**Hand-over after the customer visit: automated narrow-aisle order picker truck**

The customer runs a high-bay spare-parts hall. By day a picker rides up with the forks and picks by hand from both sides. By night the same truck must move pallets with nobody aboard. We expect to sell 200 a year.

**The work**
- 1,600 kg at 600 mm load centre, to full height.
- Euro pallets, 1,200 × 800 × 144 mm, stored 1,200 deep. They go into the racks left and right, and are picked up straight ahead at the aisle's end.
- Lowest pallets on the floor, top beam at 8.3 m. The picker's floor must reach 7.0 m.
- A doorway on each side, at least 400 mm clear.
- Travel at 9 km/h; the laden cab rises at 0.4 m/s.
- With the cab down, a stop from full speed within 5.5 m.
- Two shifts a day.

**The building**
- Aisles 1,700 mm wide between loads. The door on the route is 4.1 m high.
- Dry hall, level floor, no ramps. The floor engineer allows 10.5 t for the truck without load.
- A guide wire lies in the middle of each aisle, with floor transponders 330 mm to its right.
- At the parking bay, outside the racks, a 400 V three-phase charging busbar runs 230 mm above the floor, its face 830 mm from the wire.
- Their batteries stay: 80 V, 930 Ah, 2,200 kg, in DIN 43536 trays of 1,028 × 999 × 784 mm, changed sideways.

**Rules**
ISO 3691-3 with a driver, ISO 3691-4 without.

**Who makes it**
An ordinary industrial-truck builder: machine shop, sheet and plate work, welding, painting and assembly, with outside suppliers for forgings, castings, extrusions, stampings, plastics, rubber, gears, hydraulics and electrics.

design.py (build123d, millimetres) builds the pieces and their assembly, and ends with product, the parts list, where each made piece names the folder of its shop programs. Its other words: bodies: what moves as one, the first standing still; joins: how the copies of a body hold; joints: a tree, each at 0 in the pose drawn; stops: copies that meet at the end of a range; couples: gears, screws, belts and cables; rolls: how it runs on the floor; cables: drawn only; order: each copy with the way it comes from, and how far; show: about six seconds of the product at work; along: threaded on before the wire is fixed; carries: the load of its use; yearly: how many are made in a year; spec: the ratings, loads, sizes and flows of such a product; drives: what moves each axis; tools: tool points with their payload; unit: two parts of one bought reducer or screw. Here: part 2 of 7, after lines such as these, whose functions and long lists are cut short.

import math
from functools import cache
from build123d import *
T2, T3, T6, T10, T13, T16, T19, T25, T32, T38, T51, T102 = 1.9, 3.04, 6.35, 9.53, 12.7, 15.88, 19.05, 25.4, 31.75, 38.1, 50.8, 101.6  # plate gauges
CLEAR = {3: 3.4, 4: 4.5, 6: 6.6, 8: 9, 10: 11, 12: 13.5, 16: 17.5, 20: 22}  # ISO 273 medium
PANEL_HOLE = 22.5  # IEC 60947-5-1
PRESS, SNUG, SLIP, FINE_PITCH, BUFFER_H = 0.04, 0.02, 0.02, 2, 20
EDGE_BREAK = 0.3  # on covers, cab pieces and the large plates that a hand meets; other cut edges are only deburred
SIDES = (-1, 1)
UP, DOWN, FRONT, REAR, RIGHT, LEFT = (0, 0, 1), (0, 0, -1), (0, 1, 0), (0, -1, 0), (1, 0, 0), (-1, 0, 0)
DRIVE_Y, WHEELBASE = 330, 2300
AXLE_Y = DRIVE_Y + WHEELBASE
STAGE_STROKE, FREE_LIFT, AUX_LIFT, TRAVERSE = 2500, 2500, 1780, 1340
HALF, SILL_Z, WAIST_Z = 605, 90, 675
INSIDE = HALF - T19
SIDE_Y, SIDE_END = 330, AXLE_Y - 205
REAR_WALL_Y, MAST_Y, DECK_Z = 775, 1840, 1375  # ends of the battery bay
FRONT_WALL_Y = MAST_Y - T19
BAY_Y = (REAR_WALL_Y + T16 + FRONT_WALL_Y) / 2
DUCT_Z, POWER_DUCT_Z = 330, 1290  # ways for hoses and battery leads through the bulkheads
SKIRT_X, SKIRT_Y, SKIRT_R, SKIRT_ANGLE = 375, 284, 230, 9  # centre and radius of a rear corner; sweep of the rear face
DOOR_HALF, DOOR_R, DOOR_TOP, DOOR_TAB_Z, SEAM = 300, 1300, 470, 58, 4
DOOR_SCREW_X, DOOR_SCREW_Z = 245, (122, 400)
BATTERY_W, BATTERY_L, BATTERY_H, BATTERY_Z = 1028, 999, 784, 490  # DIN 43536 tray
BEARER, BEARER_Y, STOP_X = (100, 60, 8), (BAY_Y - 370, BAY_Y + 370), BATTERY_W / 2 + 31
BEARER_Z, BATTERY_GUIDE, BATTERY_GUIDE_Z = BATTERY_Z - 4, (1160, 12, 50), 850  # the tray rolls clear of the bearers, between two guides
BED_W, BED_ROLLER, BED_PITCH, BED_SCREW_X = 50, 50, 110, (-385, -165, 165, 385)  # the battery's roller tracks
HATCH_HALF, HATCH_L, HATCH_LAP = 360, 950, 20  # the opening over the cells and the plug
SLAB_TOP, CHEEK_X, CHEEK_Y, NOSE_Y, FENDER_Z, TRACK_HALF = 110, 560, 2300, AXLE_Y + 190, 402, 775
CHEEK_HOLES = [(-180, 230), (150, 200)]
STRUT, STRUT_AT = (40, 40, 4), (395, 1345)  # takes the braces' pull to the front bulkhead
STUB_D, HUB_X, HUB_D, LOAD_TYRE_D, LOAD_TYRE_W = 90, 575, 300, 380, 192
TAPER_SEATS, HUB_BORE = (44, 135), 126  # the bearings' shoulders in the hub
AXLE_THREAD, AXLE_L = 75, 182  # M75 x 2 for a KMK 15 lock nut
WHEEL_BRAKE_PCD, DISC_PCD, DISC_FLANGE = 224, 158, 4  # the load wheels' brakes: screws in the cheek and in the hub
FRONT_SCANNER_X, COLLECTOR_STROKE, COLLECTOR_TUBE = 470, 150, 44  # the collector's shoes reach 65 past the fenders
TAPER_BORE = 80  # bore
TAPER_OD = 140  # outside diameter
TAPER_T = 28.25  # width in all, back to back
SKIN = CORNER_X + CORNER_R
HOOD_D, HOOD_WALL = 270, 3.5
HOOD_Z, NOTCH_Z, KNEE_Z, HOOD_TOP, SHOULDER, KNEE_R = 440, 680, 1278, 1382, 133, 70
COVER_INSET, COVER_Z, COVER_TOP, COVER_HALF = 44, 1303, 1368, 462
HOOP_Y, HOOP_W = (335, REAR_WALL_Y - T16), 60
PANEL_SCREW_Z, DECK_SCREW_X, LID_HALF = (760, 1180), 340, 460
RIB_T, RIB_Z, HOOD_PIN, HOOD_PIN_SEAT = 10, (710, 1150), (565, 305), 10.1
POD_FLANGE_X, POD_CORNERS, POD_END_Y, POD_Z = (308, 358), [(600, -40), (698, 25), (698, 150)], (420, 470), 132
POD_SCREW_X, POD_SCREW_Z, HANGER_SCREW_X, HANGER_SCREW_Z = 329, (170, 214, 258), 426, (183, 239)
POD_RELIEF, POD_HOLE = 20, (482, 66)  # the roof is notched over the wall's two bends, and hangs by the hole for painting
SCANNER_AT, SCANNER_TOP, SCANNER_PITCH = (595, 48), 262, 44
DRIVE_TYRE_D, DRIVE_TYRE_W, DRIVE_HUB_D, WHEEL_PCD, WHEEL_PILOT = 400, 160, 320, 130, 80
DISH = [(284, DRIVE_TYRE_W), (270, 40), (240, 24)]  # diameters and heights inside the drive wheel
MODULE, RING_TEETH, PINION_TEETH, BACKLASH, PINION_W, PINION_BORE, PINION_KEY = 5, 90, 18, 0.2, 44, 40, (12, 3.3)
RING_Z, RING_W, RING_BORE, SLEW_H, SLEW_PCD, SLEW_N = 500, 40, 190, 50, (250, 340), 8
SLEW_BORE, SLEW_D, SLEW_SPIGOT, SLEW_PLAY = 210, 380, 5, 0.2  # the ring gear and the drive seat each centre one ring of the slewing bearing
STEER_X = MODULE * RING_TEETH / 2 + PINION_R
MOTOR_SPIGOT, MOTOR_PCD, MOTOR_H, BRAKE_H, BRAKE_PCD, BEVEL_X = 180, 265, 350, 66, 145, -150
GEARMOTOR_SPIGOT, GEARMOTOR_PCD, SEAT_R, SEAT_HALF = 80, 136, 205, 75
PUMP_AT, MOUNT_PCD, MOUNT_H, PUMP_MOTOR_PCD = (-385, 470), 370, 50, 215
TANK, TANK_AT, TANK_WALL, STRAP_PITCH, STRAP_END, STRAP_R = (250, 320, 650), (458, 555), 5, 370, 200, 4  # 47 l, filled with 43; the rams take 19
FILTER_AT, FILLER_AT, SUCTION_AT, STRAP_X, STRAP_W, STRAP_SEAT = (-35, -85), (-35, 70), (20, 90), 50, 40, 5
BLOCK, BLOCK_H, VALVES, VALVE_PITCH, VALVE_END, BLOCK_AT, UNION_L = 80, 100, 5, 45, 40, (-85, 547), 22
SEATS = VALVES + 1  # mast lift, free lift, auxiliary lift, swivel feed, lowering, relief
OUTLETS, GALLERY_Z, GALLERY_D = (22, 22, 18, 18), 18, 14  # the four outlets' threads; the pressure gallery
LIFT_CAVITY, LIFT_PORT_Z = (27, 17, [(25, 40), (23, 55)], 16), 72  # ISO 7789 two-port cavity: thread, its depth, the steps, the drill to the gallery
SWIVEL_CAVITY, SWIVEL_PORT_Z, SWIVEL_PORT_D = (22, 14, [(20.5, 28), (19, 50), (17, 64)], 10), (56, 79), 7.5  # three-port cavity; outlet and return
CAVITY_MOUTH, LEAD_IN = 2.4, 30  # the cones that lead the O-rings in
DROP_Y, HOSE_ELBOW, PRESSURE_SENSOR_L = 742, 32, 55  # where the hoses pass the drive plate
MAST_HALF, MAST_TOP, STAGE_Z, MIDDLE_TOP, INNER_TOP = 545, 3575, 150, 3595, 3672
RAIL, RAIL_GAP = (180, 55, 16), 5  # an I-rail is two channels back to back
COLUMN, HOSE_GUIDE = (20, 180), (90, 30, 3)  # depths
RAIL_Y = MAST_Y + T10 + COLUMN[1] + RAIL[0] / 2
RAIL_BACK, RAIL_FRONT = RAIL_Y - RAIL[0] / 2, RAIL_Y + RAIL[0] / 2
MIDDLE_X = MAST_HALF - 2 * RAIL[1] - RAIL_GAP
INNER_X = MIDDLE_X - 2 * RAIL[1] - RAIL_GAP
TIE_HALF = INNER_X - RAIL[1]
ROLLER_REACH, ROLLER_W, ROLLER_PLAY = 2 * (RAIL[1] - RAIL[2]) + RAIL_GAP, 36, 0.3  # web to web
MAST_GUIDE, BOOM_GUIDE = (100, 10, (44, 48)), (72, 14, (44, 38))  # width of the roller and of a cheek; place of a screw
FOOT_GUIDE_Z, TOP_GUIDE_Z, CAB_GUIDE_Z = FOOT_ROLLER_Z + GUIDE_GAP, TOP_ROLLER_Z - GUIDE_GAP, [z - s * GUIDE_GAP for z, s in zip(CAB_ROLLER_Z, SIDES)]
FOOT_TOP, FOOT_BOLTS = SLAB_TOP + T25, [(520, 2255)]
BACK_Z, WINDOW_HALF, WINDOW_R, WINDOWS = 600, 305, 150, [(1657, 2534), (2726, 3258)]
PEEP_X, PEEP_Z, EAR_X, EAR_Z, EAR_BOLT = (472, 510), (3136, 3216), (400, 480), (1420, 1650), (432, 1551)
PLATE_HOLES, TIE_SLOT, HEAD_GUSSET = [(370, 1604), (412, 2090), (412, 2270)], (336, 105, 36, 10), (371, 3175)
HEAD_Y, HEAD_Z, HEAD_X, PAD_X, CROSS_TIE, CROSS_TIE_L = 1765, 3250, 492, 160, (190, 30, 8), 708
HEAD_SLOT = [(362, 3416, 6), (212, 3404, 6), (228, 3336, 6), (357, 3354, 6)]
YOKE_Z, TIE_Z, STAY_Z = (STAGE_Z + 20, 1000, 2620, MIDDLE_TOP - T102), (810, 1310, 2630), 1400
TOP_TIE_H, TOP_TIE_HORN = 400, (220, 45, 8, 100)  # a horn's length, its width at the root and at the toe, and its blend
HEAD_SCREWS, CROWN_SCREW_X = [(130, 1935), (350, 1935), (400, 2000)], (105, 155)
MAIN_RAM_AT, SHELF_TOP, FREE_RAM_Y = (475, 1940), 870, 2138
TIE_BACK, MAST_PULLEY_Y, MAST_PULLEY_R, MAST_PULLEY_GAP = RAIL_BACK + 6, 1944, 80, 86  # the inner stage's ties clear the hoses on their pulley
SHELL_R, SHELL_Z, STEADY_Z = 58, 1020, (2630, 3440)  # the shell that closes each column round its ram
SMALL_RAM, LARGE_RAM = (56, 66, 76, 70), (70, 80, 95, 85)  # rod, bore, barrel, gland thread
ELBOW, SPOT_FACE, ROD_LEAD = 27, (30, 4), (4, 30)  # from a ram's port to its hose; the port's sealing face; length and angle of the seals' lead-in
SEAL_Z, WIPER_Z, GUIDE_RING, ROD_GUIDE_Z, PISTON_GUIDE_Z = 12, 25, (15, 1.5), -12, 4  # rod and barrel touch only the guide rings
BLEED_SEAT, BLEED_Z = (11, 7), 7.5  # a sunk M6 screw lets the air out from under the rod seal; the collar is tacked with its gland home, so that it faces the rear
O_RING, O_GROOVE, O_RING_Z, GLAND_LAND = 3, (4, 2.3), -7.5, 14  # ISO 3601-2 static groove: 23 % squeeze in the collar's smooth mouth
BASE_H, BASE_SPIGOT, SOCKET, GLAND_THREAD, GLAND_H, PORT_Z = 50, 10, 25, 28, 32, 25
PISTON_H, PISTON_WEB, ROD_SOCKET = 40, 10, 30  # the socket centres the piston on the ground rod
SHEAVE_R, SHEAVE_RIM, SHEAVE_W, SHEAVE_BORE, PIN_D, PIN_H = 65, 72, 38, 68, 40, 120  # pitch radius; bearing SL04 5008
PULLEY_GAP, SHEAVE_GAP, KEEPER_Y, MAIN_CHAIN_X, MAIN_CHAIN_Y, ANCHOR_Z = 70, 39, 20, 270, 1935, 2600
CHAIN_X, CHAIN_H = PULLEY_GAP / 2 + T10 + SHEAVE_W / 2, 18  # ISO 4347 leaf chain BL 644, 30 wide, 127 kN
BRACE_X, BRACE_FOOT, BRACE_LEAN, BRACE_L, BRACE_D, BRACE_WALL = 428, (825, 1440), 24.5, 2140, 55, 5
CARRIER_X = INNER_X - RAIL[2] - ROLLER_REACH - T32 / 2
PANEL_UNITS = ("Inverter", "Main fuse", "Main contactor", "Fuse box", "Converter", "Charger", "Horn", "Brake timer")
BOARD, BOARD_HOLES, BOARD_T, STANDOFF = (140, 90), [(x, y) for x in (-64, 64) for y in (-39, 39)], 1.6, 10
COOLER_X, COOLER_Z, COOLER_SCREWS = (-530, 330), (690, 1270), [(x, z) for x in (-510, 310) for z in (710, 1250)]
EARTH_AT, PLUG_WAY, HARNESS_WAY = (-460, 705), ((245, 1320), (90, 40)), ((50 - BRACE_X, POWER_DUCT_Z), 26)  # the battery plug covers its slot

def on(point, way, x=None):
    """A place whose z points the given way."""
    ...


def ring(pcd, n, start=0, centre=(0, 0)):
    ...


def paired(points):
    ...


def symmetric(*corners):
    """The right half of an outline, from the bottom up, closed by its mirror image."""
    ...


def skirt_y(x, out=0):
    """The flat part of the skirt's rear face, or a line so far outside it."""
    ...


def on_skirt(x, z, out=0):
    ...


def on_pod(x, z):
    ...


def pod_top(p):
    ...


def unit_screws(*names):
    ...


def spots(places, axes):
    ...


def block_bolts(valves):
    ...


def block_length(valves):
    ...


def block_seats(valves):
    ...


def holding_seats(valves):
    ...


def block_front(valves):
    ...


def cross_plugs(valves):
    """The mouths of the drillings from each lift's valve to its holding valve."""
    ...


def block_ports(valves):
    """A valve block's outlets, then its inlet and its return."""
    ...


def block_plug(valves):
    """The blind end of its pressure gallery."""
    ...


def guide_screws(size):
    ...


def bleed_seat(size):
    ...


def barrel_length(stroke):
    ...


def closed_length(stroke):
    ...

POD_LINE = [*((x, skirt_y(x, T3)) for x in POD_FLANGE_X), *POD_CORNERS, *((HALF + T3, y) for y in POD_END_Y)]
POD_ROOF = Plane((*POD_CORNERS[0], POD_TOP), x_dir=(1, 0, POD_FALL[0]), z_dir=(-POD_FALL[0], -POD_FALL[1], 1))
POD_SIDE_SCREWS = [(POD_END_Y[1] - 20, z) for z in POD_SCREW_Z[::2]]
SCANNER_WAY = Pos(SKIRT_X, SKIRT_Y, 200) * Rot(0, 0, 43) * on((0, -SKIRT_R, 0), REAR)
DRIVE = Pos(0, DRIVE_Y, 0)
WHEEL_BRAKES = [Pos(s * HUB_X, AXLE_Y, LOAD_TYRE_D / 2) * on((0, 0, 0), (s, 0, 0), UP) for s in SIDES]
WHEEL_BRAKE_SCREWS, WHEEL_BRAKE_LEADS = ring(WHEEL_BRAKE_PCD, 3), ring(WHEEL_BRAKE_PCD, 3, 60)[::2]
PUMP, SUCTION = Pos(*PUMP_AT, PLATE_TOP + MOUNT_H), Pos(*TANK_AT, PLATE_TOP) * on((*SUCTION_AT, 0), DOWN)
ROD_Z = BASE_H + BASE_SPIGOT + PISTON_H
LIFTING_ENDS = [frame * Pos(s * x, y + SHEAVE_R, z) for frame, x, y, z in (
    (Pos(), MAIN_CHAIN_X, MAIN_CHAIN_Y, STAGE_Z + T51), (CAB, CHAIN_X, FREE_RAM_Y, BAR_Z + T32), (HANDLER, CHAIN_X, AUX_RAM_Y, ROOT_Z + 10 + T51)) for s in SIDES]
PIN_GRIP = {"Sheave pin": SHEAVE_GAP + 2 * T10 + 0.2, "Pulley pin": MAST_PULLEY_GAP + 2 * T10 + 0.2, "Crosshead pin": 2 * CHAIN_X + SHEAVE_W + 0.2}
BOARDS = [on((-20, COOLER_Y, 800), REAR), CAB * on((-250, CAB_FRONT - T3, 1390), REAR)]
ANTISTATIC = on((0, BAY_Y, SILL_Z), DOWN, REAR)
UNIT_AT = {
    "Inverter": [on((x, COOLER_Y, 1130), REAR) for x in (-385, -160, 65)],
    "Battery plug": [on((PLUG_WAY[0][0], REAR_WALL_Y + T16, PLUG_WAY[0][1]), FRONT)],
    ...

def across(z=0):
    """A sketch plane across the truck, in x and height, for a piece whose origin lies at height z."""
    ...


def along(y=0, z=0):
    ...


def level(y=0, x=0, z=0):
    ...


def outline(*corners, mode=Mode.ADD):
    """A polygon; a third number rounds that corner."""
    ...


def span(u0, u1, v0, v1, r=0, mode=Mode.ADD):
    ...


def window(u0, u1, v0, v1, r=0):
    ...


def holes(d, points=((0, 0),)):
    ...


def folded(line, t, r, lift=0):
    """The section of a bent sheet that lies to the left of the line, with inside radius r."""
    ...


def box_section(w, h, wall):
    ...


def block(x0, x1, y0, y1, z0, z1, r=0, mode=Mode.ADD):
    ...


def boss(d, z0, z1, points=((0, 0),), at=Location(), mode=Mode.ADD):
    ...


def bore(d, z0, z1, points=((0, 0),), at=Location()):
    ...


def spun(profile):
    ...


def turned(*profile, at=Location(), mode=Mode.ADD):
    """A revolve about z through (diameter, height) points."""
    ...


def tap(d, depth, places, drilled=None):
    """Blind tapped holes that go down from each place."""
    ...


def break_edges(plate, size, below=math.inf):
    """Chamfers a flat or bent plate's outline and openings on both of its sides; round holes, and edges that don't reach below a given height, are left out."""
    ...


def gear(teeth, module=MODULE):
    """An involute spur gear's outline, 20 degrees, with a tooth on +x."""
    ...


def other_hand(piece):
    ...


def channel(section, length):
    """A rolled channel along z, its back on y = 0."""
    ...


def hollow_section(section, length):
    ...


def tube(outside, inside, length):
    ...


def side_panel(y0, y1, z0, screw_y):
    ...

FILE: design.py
def make_battery_panel(edge=EDGE_BREAK):
    with BuildPart() as panel:
        add(side_panel(REAR_WALL_Y + 1, MAST_Y - 1, NOTCH_Z, [REAR_WALL_Y + T16 / 2, MAST_Y - T16 / 2]))
        with BuildSketch(along(REAR_WALL_Y + 1, NOTCH_Z)):  # vents for the charging gas
            with Locations(((REAR_WALL_Y + MAST_Y) / 2, 1190)), GridLocations(130, 24, 6, 3):
                SlotOverall(110, 8)
        extrude(amount=5, both=True, mode=Mode.SUBTRACT)
        break_edges(panel, edge)
    return panel.part


def make_battery_lid(edge=EDGE_BREAK):
    with BuildPart() as lid:
        with BuildSketch(across()):
            folded([(LID_HALF, -22), (LID_HALF, T2), (-LID_HALF, T2), (-LID_HALF, -22)], T2, 2.5)
        extrude(amount=REAR_WALL_Y + 1 - MAST_Y)
        bore(CLEAR[6], 0, T2, paired([(DECK_SCREW_X, y) for y in (T16 / 2, MAST_Y - T16 / 2 - REAR_WALL_Y)]))
        bore(PANEL_HOLE, 0, T2, [(-BRACE_X, BRACE_FOOT[0] + 110 - REAR_WALL_Y)])
        with BuildSketch(level(REAR_WALL_Y)):
            for s in SIDES:  # ways for the brace lugs and the bulkhead's ears
                span(s * BRACE_X - 12, s * BRACE_X + 12, REAR_WALL_Y + 12, BRACE_FOOT[0] + 40, 2)
                span(s * (EAR_X[0] - 3), s * (LID_HALF + 5), FRONT_WALL_Y - 3, MAST_Y + 5)
            span(-HATCH_HALF, HATCH_HALF, BAY_Y - HATCH_L / 2, BAY_Y + HATCH_L / 2, 2)
        extrude(amount=30, both=True, mode=Mode.SUBTRACT)
        break_edges(lid, edge)
    return lid.part


def make_battery_hatch(edge=EDGE_BREAK):  # lifts off for watering and unplugging; its two lips hang in the lid's opening
    end, radius = HATCH_L / 2 - 1, 2.5
    with BuildPart() as hatch:
        with BuildSketch(along()):
            folded([(end, -14), (end, T2), (-end, T2), (-end, -14)], T2, radius)
        extrude(amount=HATCH_HALF - 1, both=True)
        with BuildSketch():
            RectangleRounded(2 * (HATCH_HALF + HATCH_LAP), 2 * (end - 15), 8)
        extrude(amount=T2)
        with BuildSketch(), Locations(*paired([(HATCH_HALF - 60, 0)])):  # hand holes
            SlotOverall(110, 32, rotation=90)
        extrude(amount=T2, mode=Mode.SUBTRACT)
        break_edges(hatch, edge)
    return hatch.part


@cache
def make_right_skirt():
    with BuildPart() as skirt:
        with BuildSketch(level(SKIRT_Y, SKIRT_X)):
            folded([(DOOR_HALF + SEAM, skirt_y(DOOR_HALF + SEAM)), (HALF, skirt_y(HALF)), (HALF, SIDE_Y)], T10, SKIRT_R - T10)
        extrude(amount=WAIST_Z - SILL_Z)
        for z in POD_SCREW_Z:
            bore(8, -15, 5, at=Pos(-SKIRT_X, -SKIRT_Y, -SILL_Z) * on_skirt(POD_SCREW_X, z))
        bore(14, -20, 5, at=Pos(-SKIRT_X, -SKIRT_Y, -SILL_Z) * SCANNER_WAY)  # scanner lead
    return skirt.part


def make_left_skirt():
    return other_hand(make_right_skirt())


def make_skirt_door():
    with BuildPart() as door:
        with BuildSketch():
            folded([(x, skirt_y(x)) for x in (-DOOR_HALF, 0, DOOR_HALF)], T10, DOOR_R - T10)
        extrude(amount=DOOR_TOP - DOOR_TAB_Z)
        for s in SIDES:
            with BuildSketch(on_skirt(s * 210, 0, 5)):  # leaves the toe guard
                outline((0, SILL_Z - DOOR_TAB_Z), (-s * 108, DOOR_TAB_Z - SILL_Z), (s * 120, DOOR_TAB_Z - SILL_Z), (s * 120, SILL_Z - DOOR_TAB_Z))
            extrude(amount=-25, mode=Mode.SUBTRACT)
            for z in DOOR_SCREW_Z:
                bore(CLEAR[12], -15, 5, at=on_skirt(s * DOOR_SCREW_X, z - DOOR_TAB_Z))
        with BuildSketch(across()):  # centre mark over the guide wire
            outline((-10, 0), (10, 0), (0, 18))
        extrude(amount=-30, mode=Mode.SUBTRACT)
    return door.part


def make_door_jamb():
    with BuildPart() as jamb:
        with BuildSketch():
            Rectangle(100, DOOR_SCREW_Z[1] - DOOR_SCREW_Z[0] + 50)
            holes(12, [(-25, s * (DOOR_SCREW_Z[1] - DOOR_SCREW_Z[0]) / 2) for s in SIDES])
        extrude(amount=-T13)
    return jamb.part


@cache
def make_right_scanner_housing(edge=EDGE_BREAK):
    radius, under_roof = 4, 0.8
    corners = [Vector(p) for p in POD_LINE]
    ways = [(b - a).normalized() for a, b in zip(corners, corners[1:])]
    turns = [0, *(math.atan2(a.cross(b).Z, a.dot(b)) for a, b in zip(ways, ways[1:])), 0]
    setbacks = [(radius + T3 * (turn > 0)) * math.tan(abs(turn) / 2) for turn in turns]
    ends = [(a + way * s0, b - way * s1) for a, b, way, s0, s1 in zip(corners, corners[1:], ways, setbacks, setbacks[1:])]
    lefts = [Vector(UP).cross(way) for way in ways]
    eaves = [[pod_top(p + left * (T3 / 2)) - under_roof - POD_Z for p in pair] for pair, left in zip(ends, lefts)]
    tops = [min(a[1], b[0]) for a, b in zip(eaves, eaves[1:])]
    tops, origin = [tops[0], *tops, tops[-1]], Vector(SCANNER_AT)
    with BuildPart() as wall:
        for k, (a, b) in enumerate(ends):
            with BuildSketch(Plane(a - origin, ways[k], -lefts[k])):
                outline((0, 0), ((b - a).length, 0), ((b - a).length, tops[k + 1]), (0, tops[k]))
            extrude(amount=-T3)
            if turn := turns[k + 1]:
                with BuildSketch(Plane(b - origin, lefts[k], ways[k])):
                    span(0, T3, 0, tops[k + 1])
                revolve(axis=Axis(b - origin + lefts[k] * (radius + T3 if turn > 0 else -radius), (0, 0, turn)), revolution_arc=math.degrees(abs(turn)))
        for at in (*(on_skirt(POD_SCREW_X, z) for z in POD_SCREW_Z), *(on_pod(HANGER_SCREW_X, z) for z in HANGER_SCREW_Z), *(on((HALF, y, z), RIGHT) for y, z in POD_SIDE_SCREWS)):
            bore(CLEAR[8], -5, 5, at=Pos(-origin.X, -origin.Y, -POD_Z) * at)
        break_edges(wall, edge, below=T3)  # the upper edge is welded to the roof
    return wall.part


def make_left_scanner_housing(edge=EDGE_BREAK):
    return other_hand(make_right_scanner_housing(edge))


def make_scanner_roof():
    def lying(x, y):
        p = POD_ROOF.to_local_coords(Vector(x, y, pod_top(Vector(x, y))))
        return p.X, p.Y

    hug = [lying(SKIRT_X + (SKIRT_R + 1) * math.sin(a), SKIRT_Y - (SKIRT_R + 1) * math.cos(a)) for a in (math.radians(90 - (90 - SKIRT_ANGLE) * k / 4) for k in range(5))]
    with BuildPart() as roof:
        with BuildSketch():
            with BuildLine():
                Polyline(hug[4], *(lying(*p) for p in POD_LINE[1:-1]), hug[0])
                ThreePointArc(*hug[:3])
                ThreePointArc(*hug[2:])
            make_face()
            holes(POD_RELIEF, [lying(*p) for p in POD_CORNERS[:2]])
            holes(10, [lying(*POD_HOLE)])
        extrude(amount=T3)
    return roof.part


@cache
def make_right_scanner_hanger():
    seat = on_pod(HANGER_SCREW_X, SCANNER_TOP)
    with BuildPart() as hanger:
        with BuildSketch(along()):
            folded([(120, T3), (0, T3), (0, -95)], T3, 4)
        extrude(amount=175)
        extrude(hanger.faces().sort_by(Axis.X)[0], amount=15)
        with BuildSketch(level(z=-1)):  # clears the skirt
            outline((-20, 16), (5, 16), (110, 100), (110, 125), (-20, 125))
        extrude(amount=10, mode=Mode.SUBTRACT)
        bore(CLEAR[8], -10, 5, [(0, z - SCANNER_TOP) for z in HANGER_SCREW_Z], on((0, 0, 0), REAR))
        for s in SIDES:
            p = (seat.inverse() * Pos(SCANNER_AT[0], SCANNER_AT[1] + s * SCANNER_PITCH / 2, 0)).position
            bore(CLEAR[6], -1, 10, [(p.X, -p.Z - T3)])
    return hanger.part


def make_left_scanner_hanger():
    return other_hand(make_right_scanner_hanger())


# ======== Chassis
def make_side_plate(edge=EDGE_BREAK):
    with BuildPart() as plate:
        with BuildSketch(along(SIDE_Y, SILL_Z)):  # the battery slides out over its waist
            outline((SIDE_Y, SILL_Z), (SIDE_END, SILL_Z), (SIDE_END, FENDER_Z, 30), (2200, FENDER_Z, 100), (MAST_Y + 60, WAIST_Z, 60), (FRONT_WALL_Y, WAIST_Z),
                    (FRONT_WALL_Y, BEARER_Z - 2, 12), (REAR_WALL_Y + T16, BEARER_Z - 2, 12), (REAR_WALL_Y + T16, WAIST_Z), (SIDE_Y, WAIST_Z))
            holes(8, POD_SIDE_SCREWS)
            holes(6, spots(unit_screws("Current collector"), "YZ"))  # the collector goes on either side
            holes(COLLECTOR_TUBE + 2, spots(UNIT_AT["Current collector"], "YZ"))
        extrude(amount=T19 / 2, both=True)
        break_edges(plate, edge)
    return plate.part


def wall_screws(y, z0, top):
    """Tapped holes in a cross wall's edge, for the panels and the deck."""
    tap(6, 14, [*(on((s * (SKIN - T2), y, z - z0), (s, 0, 0)) for s in SIDES for z in PANEL_SCREW_Z), *(Pos(s * DECK_SCREW_X, y, top - z0) for s in SIDES)])


WALL_EDGE = [(INSIDE, SILL_Z), (INSIDE, WAIST_Z), (SKIN - T2, WAIST_Z), (SKIN - T2, KNEE_Z - KNEE_R / 2), (500, DECK_Z - 35)]


def make_rear_bulkhead():
    with BuildPart() as wall:
        with BuildSketch(across(SILL_Z)):
            outline(*symmetric(*WALL_EDGE, (LID_HALF - 10, DECK_Z - 35), (LID_HALF - 10, DECK_Z)))
            window(-160, 160, DUCT_Z - 45, DUCT_Z + 45, 25)
            with Locations(PLUG_WAY[0]):
                SlotOverall(*PLUG_WAY[1], mode=Mode.SUBTRACT)
            holes(HARNESS_WAY[1], HARNESS_WAY[:1])
            holes(6, spots(unit_screws("Battery plug"), "XZ"))
        extrude(amount=-T16)
        wall_screws(T16 / 2, SILL_Z, DECK_Z)
        bore(8, -T16, 0, COOLER_SCREWS, on((0, 0, -SILL_Z), REAR))
    return wall.part


def make_front_bulkhead(edge=EDGE_BREAK):
    with BuildPart() as wall:
        with BuildSketch(across(SILL_Z)):
            outline(*symmetric(*WALL_EDGE, (456, DECK_Z - 35), (456, EAR_Z[0] - 20), (EAR_X[1], EAR_Z[0]), (EAR_X[1], EAR_Z[1], 15), (EAR_X[0], EAR_Z[1], 15), (EAR_X[0], DECK_Z)))
            holes(CLEAR[20], paired([EAR_BOLT]))
            window(-130, 130, DUCT_Z - 45, DUCT_Z + 45, 25)
            holes(50, paired([(MAIN_RAM_AT[0], DUCT_Z)]))
        extrude(amount=-T19)
        wall_screws(T19 - T16 / 2, SILL_Z, DECK_Z)
        break_edges(wall, edge)
    return wall.part


def make_bay_hoop():
    top = COVER_TOP - HOOD_WALL
    with BuildPart() as hoop:
        with BuildSketch(across(WAIST_Z)):
            outline(*symmetric((SKIN - T2, WAIST_Z), (SKIN - T2, KNEE_Z - KNEE_R / 2), (440, top)))
            outline(*symmetric((SKIN - HOOP_W, WAIST_Z), (SKIN - HOOP_W, KNEE_Z - 5, 20), (470, top - HOOP_W + 2, 20), (400, top - 27, 20)), mode=Mode.SUBTRACT)
        extrude(amount=-T16)
        wall_screws(T16 / 2, WAIST_Z, top)
    return hoop.part


def make_hood_lug():
    with BuildPart() as lug:
        with BuildSketch():
            outline((-22, -22, 10), (22, -22, 10), (22, HOOP_Y[0] - HOOD_PIN[1]), (-22, HOOP_Y[0] - HOOD_PIN[1]))
            holes(HOOD_PIN_SEAT)
        extrude(amount=-T10)
    return lug.part


def make_lock_catch():  # the lock's tongue turns under it and keeps the hood on its pins
    with BuildPart() as catch:
        with BuildSketch(level(HOOP_Y[0], SKIN - HOOP_W)):
            outline((SKIN - HOOP_W, HOOP_Y[0]), (SKIN - HOOP_W, 260, 60), (478, 105, 5), (505, 102, 5), (585, 250, 60), (585, HOOP_Y[0]))
        extrude(amount=T10)
    return catch.part


def make_floor_plate():
    units = ("Wire antenna", "RFID reader")
    with BuildPart() as plate:
        with BuildSketch(level(BAY_Y)):
            span(-INSIDE, INSIDE, REAR_WALL_Y + T16, FRONT_WALL_Y)
            holes(40, [p for name in units for p in spots(UNIT_AT[name], "XY")])
        extrude(amount=T25)
        tap(6, 12, [Pos(0, -BAY_Y, -SILL_Z) * at * Pos(0, 0, -4) for at in unit_screws(*units, "Ram tee", "Reducing valve")])
        tap(6, 12, [Pos(0, -BAY_Y, -SILL_Z) * ANTISTATIC])
    return plate.part


def make_battery_bearer():
    with BuildPart() as bearer:
        with BuildSketch(along()):
            box_section(*BEARER)
        extrude(amount=INSIDE, both=True)
        bore(8, 0, BEARER[1], paired([(STOP_X, 0)]))
        bore(8, 0, BEARER[0], [(x, 0) for x in BED_SCREW_X], on((0, 0, 0), FRONT))
    return bearer.part


def make_battery_guide():  # leaves the tray 3.5 a side along the aisle; its mitred ends lead the tray in
    length, t, high = BATTERY_GUIDE
    with BuildPart() as guide:
        with BuildSketch():
            outline(*symmetric((length / 2, 0), (length / 2 - t, t)))
        extrude(amount=high)
    return guide.part


def make_battery_lock():  # an uneven channel that closes the opening under the panel and holds the tray
    height, tray, length = NOTCH_Z - SEAM - BEARER_Z, BATTERY_W / 2 + 0.5 - STOP_X, FRONT_WALL_Y - REAR_WALL_Y - T16 - 30
    with BuildPart() as lock:
        with BuildSketch(across()):
            folded([(tray, 45), (tray, 0), (HALF - STOP_X, 0), (HALF - STOP_X, height)], T6, 8)
        extrude(amount=length / 2, both=True)
        bore(CLEAR[8], 0, T6, [(0, y - BAY_Y) for y in BEARER_Y])
    return lock.part


def seat_outline():
    with BuildSketch() as keyhole:
        Circle(SEAT_R)
        span(0, STEER_X + SEAT_HALF, -SEAT_HALF, SEAT_HALF)
    return keyhole.sketch


def make_drive_seat():  # welded into the drive plate; the recess and both pilots are then cut in one set-up
    with BuildPart() as seat:
        with BuildSketch(level(z=T32)):
            add(seat_outline())
            holes(MOTOR_SPIGOT)
            holes(GEARMOTOR_SPIGOT, [(STEER_X, 0)])
            holes(CLEAR[12], ring(SLEW_PCD[1], SLEW_N, 22.5))
            holes(10, ring(GEARMOTOR_PCD, 4, 45, (STEER_X, 0)))
        extrude(amount=-T38)
        bore(SLEW_D + SLEW_PLAY, T32 - T38, 0)
        tap(12, 20, [Pos(x, y, T32) for x, y in ring(MOTOR_PCD, 4, 45)])
    return seat.part


def make_drive_plate():
    with BuildPart() as plate:
        with BuildSketch(level(DRIVE_Y)):
            outline(*symmetric((INSIDE - 40, DRIVE_Y - SEAT_HALF, 40), (INSIDE, SIDE_Y + 10), (INSIDE, REAR_WALL_Y)))
            add(DRIVE * seat_outline(), mode=Mode.SUBTRACT)
            holes(250, [PUMP_AT])
            holes(80, spots([SUCTION], "XY"))
            window(-160, 160, DROP_Y - 62, DROP_Y + 18, 20)
            window(205, 305, DROP_Y - 32, DROP_Y + 8, 20)  # for the safety module's leads
        extrude(amount=T32)
        top = Pos(0, -DRIVE_Y, T32)
        bore(10, -T32, 0, ring(MOUNT_PCD, 4, 45, PUMP_AT), top)
        tap(10, 18, [top * Pos(*BLOCK_AT) * Pos(*p) for p in block_bolts(SEATS)])
        tap(8, 18, [top * Pos(*TANK_AT) * Pos(STRAP_X, s * STRAP_PITCH / 2) for s in SIDES])
    return plate.part


def make_axle_slab(edge=EDGE_BREAK):
    with BuildPart() as slab:
        with BuildSketch(level(MAST_Y)):
            outline(*symmetric((INSIDE, MAST_Y), (INSIDE, SIDE_END), (CHEEK_X, SIDE_END), (CHEEK_X, NOSE_Y)))
            holes(70, [(0, FREE_RAM_Y), *spots(LIFTING_ENDS[:2], "XY")])  # for the free-lift ram's screw and the main chains' anchors
        extrude(amount=-T51)
        tap(20, 32, [Pos(x, y - MAST_Y) for x, y in paired(FOOT_BOLTS)])
        tap(6, 12, [Pos(0, -MAST_Y, -SLAB_TOP) * at * Pos(0, 0, -4) for at in unit_screws("Front scanner", "Height encoder", "Height sensor")[:-2]])
        break_edges(slab, edge)
    return slab.part


def make_axle_cheek():
    with BuildPart() as cheek:
        with BuildSketch(level(SLAB_TOP, AXLE_Y)):
            outline((CHEEK_Y, SLAB_TOP), (NOSE_Y, SLAB_TOP), (NOSE_Y, 350), (AXLE_Y + 120, FENDER_Z + 3), (CHEEK_Y, FENDER_Z + 3, 30))
            holes(STUB_D, [(AXLE_Y, LOAD_TYRE_D / 2)])
            holes(CLEAR[12], spots([WHEEL_BRAKES[1] * Pos(*p) for p in WHEEL_BRAKE_SCREWS + WHEEL_BRAKE_LEADS[:1]], "YZ"))
        extrude(amount=T51 / 2, both=True)
        bore(16, -T51, T51, CHEEK_HOLES)  # for lifting eyes
    return cheek.part


def make_cheek_tie():
    with BuildPart() as tie:
        block(0, INSIDE - CHEEK_X, -T25, 0, 0, FENDER_Z - 30 - SLAB_TOP)
    return tie.part


def make_deck_strut():
    return hollow_section(STRUT, FRONT_WALL_Y - REAR_WALL_Y - T16)


def make_fender():
    with BuildPart() as fender:
        with BuildSketch(along(0, FENDER_Z)):
            folded([(180, FENDER_Z - 50), (110, FENDER_Z), (-110, FENDER_Z), (-160, FENDER_Z - 35)], T6, 8)
        extrude(amount=(TRACK_HALF - CHEEK_X) / 2, both=True)
    return fender.part


def make_stub_axle():
    root, seat, nut_at, journal = CHEEK_X - HUB_X, TAPER_SEATS[0] - TAPER_T, TAPER_SEATS[1] + TAPER_T - 1, TAPER_BORE + 0.02
    with BuildPart() as axle:
        turned((0, root - T51 - 10), (STUB_D - 2, root - T51 - 10), (STUB_D - 0.1, root - T51 - 9), (STUB_D - 0.1, root), (100, root), (100, seat - 1), (98, seat),
               (journal, seat), (journal, nut_at - 1), (journal - 2, nut_at), (AXLE_THREAD - 3.5, nut_at), (AXLE_THREAD - 3.5, nut_at + 4),
               (AXLE_THREAD, nut_at + 4), (AXLE_THREAD, AXLE_L - 1.5), (AXLE_THREAD - 3, AXLE_L), (0, AXLE_L))
    return axle.part


def hub_pockets():
    """The cast hollows on both sides of a load wheel's web."""
    pocket = spun([(176, 101), (184, 22), (196, 15), (240, 15), (252, 22), (260, 101)])
    return [on((0, 0, LOAD_TYRE_W / 2), way) * pocket for way in (UP, DOWN)]


def make_load_wheel_hub():
    w, seat = LOAD_TYRE_W, TAPER_OD - 2 * PRESS
    with BuildPart() as hub:
        turned((seat + 2, 0), (HUB_D - 2, 0), (HUB_D, 1), (HUB_D, w - 1), (HUB_D - 2, w), (seat + 2, w), (seat, w - 1),
               (seat, TAPER_SEATS[1]), (HUB_BORE, TAPER_SEATS[1]), (HUB_BORE, TAPER_SEATS[0]), (seat, TAPER_SEATS[0]), (seat, 1))
        add(hub_pockets(), mode=Mode.SUBTRACT)
        tap(8, 16, [on((x, y, 0), DOWN) for x, y in ring(DISC_PCD, 4)])
    return hub.part


# ======== Drive, steering and hydraulics
def make_drive_wheel_hub():
    w, d = DRIVE_TYRE_W, DRIVE_HUB_D
    with BuildPart() as hub:
        turned((WHEEL_PILOT + 2, 0), (d - 2, 0), (d, 1), (d, w - 1), (d - 2, w), *DISH, (WHEEL_PILOT, DISH[-1][1]), (WHEEL_PILOT, 1))
        bore(CLEAR[16], 0, DISH[-1][1], ring(WHEEL_PCD, 6))
    return hub.part


def make_ring_gear():
    spigot, top = SLEW_BORE - 2 * SLIP, RING_W + SLEW_SPIGOT
    with BuildPart() as wheel:
        with BuildSketch():
            gear(RING_TEETH)
            holes(CLEAR[12], ring(SLEW_PCD[0], SLEW_N))
        extrude(amount=RING_W)
        turned((0, RING_W), (spigot, RING_W), (spigot, top - 1), (spigot - 2, top), (0, top))
        turned((0, 0), (RING_BORE + 2, 0), (RING_BORE, 1), (RING_BORE, top - 1), (RING_BORE + 2, top), (0, top), mode=Mode.SUBTRACT)
    return wheel.part


def make_pinion():
    inside, (wide, deep) = PINION_BORE, PINION_KEY
    with BuildPart() as pinion:
        with BuildSketch():
            gear(PINION_TEETH)
        extrude(amount=PINION_W)
        block(0, inside / 2 + deep, -wide / 2, wide / 2, 0, PINION_W, mode=Mode.SUBTRACT)  # DIN 6885 keyway
        turned((0, 0), (inside + 1, 0), (inside, 0.5), (inside, PINION_W - 0.5), (inside + 1, PINION_W), (0, PINION_W), mode=Mode.SUBTRACT)
    return pinion.part


def make_pump_bracket():
    with BuildPart() as bracket:
        with BuildSketch():
            RectangleRounded(310, 310, 25)
            holes(MOTOR_SPIGOT + 1)
            holes(CLEAR[10], ring(MOUNT_PCD, 4, 45))
            holes(CLEAR[12], ring(PUMP_MOTOR_PCD, 4, 45))
        extrude(amount=T10)
    return bracket.part


def tank_body(wall):
    """The tank, so far inside its mould, which parts at y = 0."""
    w, d, h = TANK
    with BuildPart() as body:
        block(wall - w / 2, w / 2 - wall, wall - d / 2, d / 2 - wall, wall, h - wall, 25 - wall)
        with BuildSketch(across()):  # seat of the strap
            with Locations((STRAP_X, h - wall)):
                outline(*symmetric((STRAP_W / 2 + wall / 4, -STRAP_SEAT), (STRAP_W / 2 + wall / 4 + 4 * STRAP_SEAT, STRAP_SEAT)))
        extrude(amount=d, both=True, mode=Mode.SUBTRACT)
    return body.part


def make_oil_tank():
    with BuildPart() as tank:
        add(tank_body(0))
        add(tank_body(TANK_WALL), mode=Mode.SUBTRACT)
        bore(50, TANK[2] - 10, TANK[2], [FILTER_AT])
        bore(25, TANK[2] - 10, TANK[2], [FILLER_AT])
        bore(40, 0, 10, [SUCTION_AT])
    return tank.part


def make_tank_strap():
    y, h, end = TANK[1] / 2, TANK[2] - STRAP_SEAT, STRAP_END
    with BuildPart() as strap:
        with BuildSketch(along()):
            folded([(-end, 0), (-y, 0), (-y, h), (y, h), (y, 0), (end, 0)], T2, STRAP_R)
        extrude(amount=STRAP_W / 2, both=True)
        bore(CLEAR[8], 0, T2, [(0, s * STRAP_PITCH / 2) for s in SIDES])
    return strap.part


def cavity(size):
    """A cartridge's seat: each step is reamed, and entered by a cone, so that no O-ring touches the thread or a cross hole."""
    thread, depth, steps, drill = size
    rise = 1 / (2 * math.tan(math.radians(LEAD_IN)))
    profile = [(0, 0), (thread + CAVITY_MOUTH, 0), (thread, -CAVITY_MOUTH * rise), (thread, -depth), (steps[0][0], -depth)]
    for (d, z), (next_d, _) in zip(steps, steps[1:]):
        profile += [(d, -z), (next_d, -z - (d - next_d) * rise)]
    (d, z), floor = steps[-1], GALLERY_Z - BLOCK_H
    return spun([*profile, (d, -z), (d - 0.5, -z), (d - 0.5, -z - 1), (drill, -z - 1), (drill, floor), (0, floor - 0.3 * drill)])


def valve_block(valves, size, threads, side_d):
    """The pressure gallery runs under the first row of cartridges; each outlet meets one from the front, and the return meets the last two from the end.

    A lift's oil passes its own valve, then its holding valve, and leaves under that one's nose.
    """
    length, front, held, (*outlets, inlet, back) = block_length(valves), block_front(valves), len(holding_seats(valves)), block_ports(valves)
    with BuildPart() as manifold:
        block(0, length, -BLOCK / 2, front, 0, BLOCK_H)
        add([at * cavity(size) for at in block_seats(valves) + holding_seats(valves)], mode=Mode.SUBTRACT)
        for at, d in zip([inlet, back, block_plug(valves), *outlets, *cross_plugs(valves)], [threads[0]] * 3 + list(threads) + [18] * held):
            tap(d, 15, [at], 18)
        bore(GALLERY_D, -length, 0, at=inlet)
        for ports, reach in ((outlets[:held], BLOCK / 2), (outlets[held:] + cross_plugs(valves), front), ([back], VALVE_END + VALVE_PITCH)):
            for at in ports:
                bore(side_d, -reach, 0, at=at)
        bore(CLEAR[10], 0, BLOCK_H, block_bolts(valves))
    return manifold.part


def make_main_valve_block():
    return valve_block(SEATS, LIFT_CAVITY, OUTLETS, GALLERY_D)


def make_boom_valve_block():
    return valve_block(2, SWIVEL_CAVITY, OUTLETS[2:], SWIVEL_PORT_D)

def make_cooling_plate():
    with BuildPart() as plate:
        with BuildSketch(across(COOLER_Z[0])):
            span(*COOLER_X, *COOLER_Z, 10)
            holes(CLEAR[8], COOLER_SCREWS)
            holes(6, [*spots(unit_screws(*PANEL_UNITS, "Safety module")[:-2], "XZ"), EARTH_AT])
            holes(3, spots([BOARDS[0] * Pos(*p) for p in BOARD_HOLES], "XZ"))
        extrude(amount=-T10)
    return plate.part


def make_interface_board():
    with BuildPart() as board:
        with BuildSketch():
            Rectangle(*BOARD)
            holes(3.2, BOARD_HOLES)
        extrude(amount=BOARD_T)
    return board.part


# ======== Mast
def mast_rail(foot, top, *guides):
    with BuildPart() as rail:
        add(channel(RAIL, top - foot))
        for z in guides:  # for the side rollers
            bore(8, 0, RAIL[2], guide_screws(MAST_GUIDE), on((0, 0, z - foot), FRONT))
    return rail.part


def make_outer_rail():
    with BuildPart() as rail:
        add(mast_rail(FOOT_TOP, MAST_TOP, TOP_GUIDE_Z))
        tap(6, 12, [on((RAIL[0] / 2, RAIL[2] / 2, z - FOOT_TOP), RIGHT) for z, in spots(unit_screws("Mast switch"), "Z")])  # in line with the web
    return rail.part


def make_middle_rail():
    return mast_rail(STAGE_Z, MIDDLE_TOP, FOOT_GUIDE_Z, TOP_GUIDE_Z)


def make_inner_rail():
    return mast_rail(STAGE_Z, INNER_TOP, FOOT_GUIDE_Z)


def roller_stub(reach):
    collar, journal, seat = 75, 50, reach - ROLLER_PLAY - 2 - ROLLER_W
    with BuildPart() as stub:
        turned((0, 0), (collar - 6, 0), (collar, 3), (collar, seat), (journal + PRESS, seat), (journal + PRESS, seat + 24), (journal - 2, seat + 25), (0, seat + 25))
    return stub.part


def make_roller_stub():
    return roller_stub(ROLLER_REACH)


def make_mast_foot():
    with BuildPart() as foot:
        with BuildSketch(level(RAIL_Y, FOOT_BOLTS[0][0])):
            span(MAST_HALF - RAIL[1], MAST_HALF + 25, MAST_Y + 5, CHEEK_Y - 10)
            window(0, MAST_HALF - RAIL[2] + 2, RAIL_BACK + RAIL[2] - 2, RAIL_FRONT - RAIL[2] + 2, 3)  # the rollers come in from below
            holes(CLEAR[20], FOOT_BOLTS)
        extrude(amount=T25 / 2, both=True)
    return foot.part


def make_column_plate():
    with BuildPart() as plate:
        block(-COLUMN[0] / 2, COLUMN[0] / 2, 0, COLUMN[1], 0, MAST_TOP - FOOT_TOP)
    return plate.part


def make_column_shell():  # makes the column a tube, which carries the rollers' side thrust in torsion
    x, y = MAIN_RAM_AT
    with BuildPart() as shell:
        with BuildSketch(level(y, x)):
            folded([(MAST_HALF - COLUMN[0], y + SHELL_R), (x - SHELL_R, y + SHELL_R), (x - SHELL_R, MAST_Y + T10)], T6, SHELL_R - T6)
        extrude(amount=(MAST_TOP - SHELL_Z) / 2, both=True)
        for z in (s * ((MAST_TOP + SHELL_Z) / 2 - EAR_BOLT[1]) for s in SIDES):  # clears the mast boss, either way up
            block(-SHELL_R, 0, MAST_Y - y, MAST_Y + T10 + T25 + 1 - y, z - 46, z + 46, mode=Mode.SUBTRACT)
    return shell.part


def column_floor(r, t, *openings):
    """A plate across a column, reaching r past the ram's axis."""
    right, back = MAST_HALF - COLUMN[0] - MAIN_RAM_AT[0], MAST_Y + T10 - MAIN_RAM_AT[1]
    with BuildPart() as plate:
        with BuildSketch():
            outline((-r, back), (right, back), (right, r), (-r, r, r))
            for d, y in openings:
                holes(d, [(0, y)])
        extrude(amount=t / 2, both=True)
    return plate.part


def make_ram_steady():
    return column_floor(SHELL_R - T6, T38, (SMALL_RAM[2] + 1.5, 0))


def make_window_plate(edge=EDGE_BREAK):
    with BuildPart() as plate:
        with BuildSketch(across(BACK_Z)):
            span(-MAST_HALF, MAST_HALF, BACK_Z, MAST_TOP)
            for z0, z1 in WINDOWS:
                window(-WINDOW_HALF, WINDOW_HALF, z0, z1, WINDOW_R)
            for s in SIDES:
                window(s * PEEP_X[0], s * PEEP_X[1], *PEEP_Z, 8)
                window(s * 190, s * 385, HEAD_Z + 70, HEAD_Z + 190, 15)  # way to the sheaves' pins
            holes(CLEAR[20], paired([EAR_BOLT]))
            holes(10, paired(PLATE_HOLES))
            holes(6, spots(unit_screws("Chain switch")[:4], "XZ"))
            with Locations(*paired([(TIE_SLOT[0], TIE_Z[-1] + s * TIE_SLOT[1]) for s in SIDES])):  # at the corners of the cross tie
                SlotOverall(*TIE_SLOT[2:], mode=Mode.SUBTRACT)
        extrude(amount=-T10)
        break_edges(plate, edge)
    return plate.part


def make_head_gusset():
    reach, drop = HEAD_Y + T10 - MAST_Y, HEAD_GUSSET[1] - HEAD_Z
    with BuildPart() as gusset:
        with BuildSketch(along()):
            outline((0, drop), (0, 15), (reach, 15), (reach, 0), (-12, drop))
        extrude(amount=T13 / 2, both=True)
    return gusset.part


def make_mast_boss():
    with BuildPart() as pad:
        with BuildSketch(across()):
            RectangleRounded(90, 90, 10)
            holes(20)
        extrude(amount=-T25)
    return pad.part


def make_cross_tie():
    return channel(CROSS_TIE, CROSS_TIE_L)


def make_head_plate(edge=EDGE_BREAK):
    x = MAST_HALF + T10
    with BuildPart() as plate:
        with BuildSketch(level(HEAD_Y)):
            folded([(-x, RAIL_FRONT), (-x, HEAD_Y + x - HEAD_X), (-HEAD_X, HEAD_Y), (HEAD_X, HEAD_Y), (x, HEAD_Y + x - HEAD_X), (x, RAIL_FRONT)], T10, 12)
        extrude(amount=MAST_TOP - HEAD_Z)
        with BuildSketch(across(HEAD_Z)):
            for s in SIDES:
                outline(*((s * u, v, r) for u, v, r in HEAD_SLOT))
        extrude(amount=-T10, mode=Mode.SUBTRACT)
        break_edges(plate, edge)
    return plate.part


def make_head_web():  # closes the head plate to a box
    with BuildPart() as web:
        with BuildSketch(level(MAST_Y)):
            outline(*symmetric((HEAD_X - 10, HEAD_Y + T10), (MAST_HALF - 8, MAST_Y - 10), (MAST_HALF - 8, MAST_Y)))
            holes(10, paired([(PAD_X, MAST_Y - 35)]))
        extrude(amount=T10)
    return web.part


def make_hose_guide():
    return channel(HOSE_GUIDE, HEAD_Z + 40 - SHELF_TOP)


def make_ram_shelf():
    return column_floor(SHELL_R, T25, (31, 0), (32, SPOT_FACE[1] - SMALL_RAM[2] / 2 - ELBOW))


def make_anchor_lug():
    with BuildPart() as lug:
        with BuildSketch(level(MAIN_CHAIN_Y - SHEAVE_R)):
            outline(*symmetric((55, MAST_Y + T10), (30, MAIN_CHAIN_Y - SHEAVE_R + 28, 10)))
            holes(CLEAR[20] - 1, [(0, MAIN_CHAIN_Y - SHEAVE_R)])
        extrude(amount=-T32)
    return lug.part


def make_stage_yoke():  # passes between the two strands of the chains, and round the columns
    x, y = MAIN_RAM_AT[0] - SHELL_R - RAIL_GAP, MAIN_RAM_AT[1] + SHELL_R + RAIL_GAP
    with BuildPart() as yoke:
        with BuildSketch(level(RAIL_BACK)):
            outline(*symmetric((x, MAIN_CHAIN_Y - 30, 30), (x, y, SHELL_R + RAIL_GAP), (MIDDLE_X + 50, y), (MIDDLE_X + 50, RAIL_BACK), (MIDDLE_X - RAIL[1] + 3, RAIL_BACK),
                               (INNER_X + 15, MAIN_CHAIN_Y + 30, 40)))
        extrude(amount=T102)
        tap(16, 32, [Pos(u, v - RAIL_BACK, T102) for u, v in paired(HEAD_SCREWS)])
    return yoke.part


def make_middle_head(edge=EDGE_BREAK):
    x = MAST_HALF + 20
    with BuildPart() as head:
        with BuildSketch(level(MAIN_CHAIN_Y)):
            outline(*symmetric((HEAD_X, HEAD_Y - 15, 40), (x, HEAD_Y - 15 + x - HEAD_X, 40), (x, RAIL_FRONT, 20), (MIDDLE_X - RAIL[2], RAIL_FRONT), (MIDDLE_X - RAIL[2], RAIL_BACK - 6, 10)))
            holes(CLEAR[16], paired([*HEAD_SCREWS, MAIN_RAM_AT]))
        extrude(amount=T38)
        break_edges(head, edge)
    return head.part


def make_inner_head(edge=EDGE_BREAK):
    with BuildPart() as head:
        with BuildSketch(level(RAIL_BACK)):
            outline(*symmetric((HEAD_X - 10, HEAD_Y + 15, 40), (MAST_HALF + 5, MAST_Y + 10, 40), (MAST_HALF + 5, RAIL_BACK, 40), (INNER_X + RAIL[1], RAIL_FRONT, 20), (CARRIER_X - 25, RAIL_FRONT), (CARRIER_X - 25, RAIL_BACK + 40, 20)))
            holes(8, paired([(CARRIER_X, FREE_RAM_Y)]))
            window(-400, 400, MAST_Y, RAIL_BACK - 50, 50)
            holes(CLEAR[12], paired([(x, TIE_BACK + T25 / 2) for x in CROWN_SCREW_X]))
        extrude(amount=T19)
        break_edges(head, edge)
    return head.part


def make_top_tie():  # runs out on each rail in a tapered horn, past the cab's upper side rollers
    long, root, toe, blend = TOP_TIE_HORN
    with BuildPart() as tie:
        with BuildSketch(across()):
            outline(*symmetric((TIE_HALF - root, -TOP_TIE_H, blend), (TIE_HALF - toe, -TOP_TIE_H - long), (TIE_HALF, -TOP_TIE_H - long), (TIE_HALF, 0)))
            for s in SIDES:  # sling notches
                window(s * 188, s * 236, -34, 20, 8)
                window(s * 46, s * 76, -34, 20, 8)
        extrude(amount=-T25)
        tap(12, 24, [Pos(s * x, T25 / 2) for s in SIDES for x in CROWN_SCREW_X])
    return tie.part


def make_inner_tie():
    with BuildPart() as tie:
        with BuildSketch(across()):
            span(-TIE_HALF, TIE_HALF, -240, 240)
            for s in SIDES:
                window(20 - TIE_HALF, TIE_HALF - 20, s * 90, s * 500, 130)
        extrude(amount=-T19)
    return tie.part


def make_ram_bed():
    y = MAIN_CHAIN_Y + SHEAVE_R
    with BuildPart() as bed:
        with BuildSketch(level(FREE_RAM_Y)):
            outline(*symmetric((MAIN_CHAIN_X + 35, y - 27, 15), (MAIN_CHAIN_X + 60, RAIL_BACK - 2), (TIE_HALF, RAIL_BACK - 2), (TIE_HALF, RAIL_FRONT)))
            holes(CLEAR[20] - 1, paired([(MAIN_CHAIN_X, y)]))
            holes(31, [(0, FREE_RAM_Y)])
        extrude(amount=T51)
        tap(8, 21, [Pos(s * CARRIER_X, 0, T51) for s in SIDES])
    return bed.part


def make_ram_stay():  # steadies the free-lift ram and anchors its chains
    with BuildPart() as stay:
        with BuildSketch():
            span(-105, 105, TIE_BACK - FREE_RAM_Y, 0, 8)
            Circle(LARGE_RAM[2] / 2 + 9)
            holes(LARGE_RAM[2] + 1.5)
            window(-35, 35, -SHEAVE_R - 10, 0, 6)
            holes(CLEAR[20] - 1, paired([(CHAIN_X, -SHEAVE_R)]))
        extrude(amount=T32)
    return stay.part


# ======== Rams, crossheads and sheaves
def ram_base(size):
    _, inside, outside, _ = size
    with BuildPart() as base:
        turned((0, -15), (28, -15), (30, -14), (30, 0), (outside, 0), (outside, BASE_H - 3), (outside - 6, BASE_H), (inside - 0.4, BASE_H),
               (inside - 0.4, BASE_H + BASE_SPIGOT - 1), (inside - 2.4, BASE_H + BASE_SPIGOT), (0, BASE_H + BASE_SPIGOT))
        turned((0, PORT_Z - 4.2), (14, PORT_Z), (14, BASE_H + BASE_SPIGOT), (0, BASE_H + BASE_SPIGOT), mode=Mode.SUBTRACT)
        port = on((0, SPOT_FACE[1] - outside / 2, PORT_Z), REAR)
        bore(SPOT_FACE[0], 0, SPOT_FACE[1] + 1, at=port)  # ISO 9974 sealing face
        tap(18, 15, [port], outside / 2 - SPOT_FACE[1])
        tap(12, 20, [on((0, 0, -15), DOWN)])
    return base.part


def ram_collar(size):
    _, _, outside, thread = size
    mouth, top = thread + 2, SOCKET + GLAND_THREAD + GLAND_LAND
    with BuildPart() as collar:
        turned((outside + 2.3, 0), (outside + 14, 0), (outside + 16, 1), (outside + 16, top - 1), (outside + 14, top), (mouth + 1.8, top), (mouth, top - 2.5), (mouth, top - GLAND_LAND),
               (thread, top - GLAND_LAND), (thread, SOCKET), (outside + 0.3, SOCKET), (outside + 0.3, 1))
    return collar.part


def ram_gland(size):
    rod, _, outside, thread = size
    clear, land, root, nose = rod + 0.5, thread + 1.9, thread + 2 - 2 * O_GROOVE[1], -GLAND_LAND - GLAND_THREAD
    low, high = (O_RING_Z + s * O_GROOVE[0] / 2 for s in SIDES)
    with BuildPart() as gland:
        turned((clear + 2, nose), (thread - 3, nose), (thread, nose + 1.5), (thread, -GLAND_LAND - 4), (thread - 3, -GLAND_LAND - 4), (thread - 3, 1 - GLAND_LAND), (land, 1 - GLAND_LAND),
               (land, 0), (outside + 16, 0), (outside + 16, GLAND_H - 2), (outside + 12, GLAND_H), (clear, GLAND_H), (clear, nose + 1))
        turned((root, low), (outside, low), (outside, high), (root, high), mode=Mode.SUBTRACT)  # O-ring groove
        bore(rod + 2 * GUIDE_RING[1], ROD_GUIDE_Z, ROD_GUIDE_Z + GUIDE_RING[0])
        bore(rod + 10, SEAL_Z, SEAL_Z + 8)  # ISO 5597 rod seal groove
        bore(rod + 8, WIPER_Z, WIPER_Z + 5)  # ISO 6195 A wiper housing, open for the wiper's lip
        bore(rod + 5.5, WIPER_Z, GLAND_H)
        bore(BLEED_SEAT[0], 0, BLEED_SEAT[1] + 1, at=bleed_seat(size))
        bore(6, -rod / 2, 0, at=bleed_seat(size))
        for x in SIDES:  # for a pin spanner
            turned((0, -9.8), (6, -8), (6, 0), (0, 0), at=Pos(x * (outside / 2 + 1), 0, GLAND_H), mode=Mode.SUBTRACT)
    return gland.part


def ram_rod(size, closed):
    length, (lead, angle) = closed - ROD_Z, ROD_LEAD
    with BuildPart() as rod:
        turned((0, 0), (size[0], 0), (size[0], length - lead), (size[0] - 2 * lead * math.tan(math.radians(angle)), length), (0, length))  # ISO 5597 lead-in
        tap(16, 36, [Pos(0, 0, length), on((0, 0, 0), DOWN)])
    return rod.part


def ram_piston(size):
    d, neck, socket, seat, top = size[1] - 0.6, size[1] - 2 * GUIDE_RING[1], size[0] + 2 * SLIP, PISTON_H - PISTON_WEB, PISTON_H + ROD_SOCKET
    low, high = PISTON_GUIDE_Z, PISTON_GUIDE_Z + GUIDE_RING[0]
    with BuildPart() as piston:
        turned((28, 0), (d - 2, 0), (d, 1), (d, low), (neck, low), (neck, high), (d, high), (d, high + 3), (neck, high + 3), (neck, top), (socket + 1, top), (socket, top - 1),
               (socket, PISTON_H), (CLEAR[16], PISTON_H), (CLEAR[16], seat), (28, seat))
        bore(socket + 1, PISTON_H, PISTON_H + 3)  # clears the rod's edge
        bore(size[0] + 1, 0, 2)  # lets the oil under it when it is seated
        bore(6, -d, d, at=on((0, 0, seat - 4), RIGHT))  # oil passes it: the rod is a plunger
    return piston.part


def make_ram_base():
    return ram_base(SMALL_RAM)


def make_ram_collar():
    return ram_collar(SMALL_RAM)


def make_ram_gland():
    return ram_gland(SMALL_RAM)


def make_ram_piston():
    return ram_piston(SMALL_RAM)


def make_main_barrel():  # EN 10305-1 cylinder tube, sold honed to H8
    return tube(SMALL_RAM[2], SMALL_RAM[1], barrel_length(STAGE_STROKE))


def make_main_rod():
    return ram_rod(SMALL_RAM, MIDDLE_TOP - SHELF_TOP)


def make_auxiliary_barrel():  # EN 10305-1 cylinder tube, sold honed to H8
    return tube(SMALL_RAM[2], SMALL_RAM[1], barrel_length(AUX_LIFT / 2))


def make_auxiliary_rod():
    return ram_rod(SMALL_RAM, closed_length(AUX_LIFT / 2))


def make_free_lift_base():
    return ram_base(LARGE_RAM)


def make_free_lift_collar():
    return ram_collar(LARGE_RAM)


def make_free_lift_gland():
    return ram_gland(LARGE_RAM)


def make_free_lift_piston():
    return ram_piston(LARGE_RAM)


def make_free_lift_barrel():  # EN 10305-1 cylinder tube, sold honed to H8
    return tube(LARGE_RAM[2], LARGE_RAM[1], barrel_length(FREE_LIFT / 2))


def make_free_lift_rod():
    return ram_rod(LARGE_RAM, closed_length(FREE_LIFT / 2))


def make_crosshead():
    with BuildPart() as head:
        block(-PULLEY_GAP / 2, PULLEY_GAP / 2, -35, 35, 0, 25)
        bore(CLEAR[16], 0, 25)
    return head.part


def make_sheave_cheek():
    with BuildPart() as cheek:
        with BuildSketch(along()):
            outline(*symmetric((30, 0), (33, PIN_H + 33, 8)))
            holes(PIN_D + 0.3, [(0, PIN_H)])
        extrude(amount=T10 / 2, both=True)
    return cheek.part


def make_chain_keeper():  # stands 5 over the rims, so that a slack chain or hose stays in its groove
    foot, under, reach = PIN_H + 33, PIN_H + SHEAVE_RIM + 3, CHAIN_X + SHEAVE_W / 2
    with BuildPart() as keeper:
        with BuildSketch(across()):
            span(-reach, reach, under, under + 16, 4)
            for s in SIDES:
                span(s * PULLEY_GAP / 2, s * (PULLEY_GAP / 2 + 9), foot, under + 8)
        extrude(amount=T6 / 2, both=True)
    return keeper.part


def grooved_pin(grip):
    end = grip / 2 + 6
    with BuildPart() as pin:
        boss(PIN_D - SLIP, -end, end)
        chamfer(pin.edges().filter_by(GeomType.CIRCLE), 1)
        for s in SIDES:  # DIN 471 grooves
            turned((37.5, s * grip / 2), (PIN_D, s * grip / 2), (PIN_D, s * (grip / 2 + 1.85)), (37.5, s * (grip / 2 + 1.85)), mode=Mode.SUBTRACT)
    return pin.part


def make_sheave_pin():
    return grooved_pin(PIN_GRIP["Sheave pin"])


def make_pulley_pin():
    return grooved_pin(PIN_GRIP["Pulley pin"])
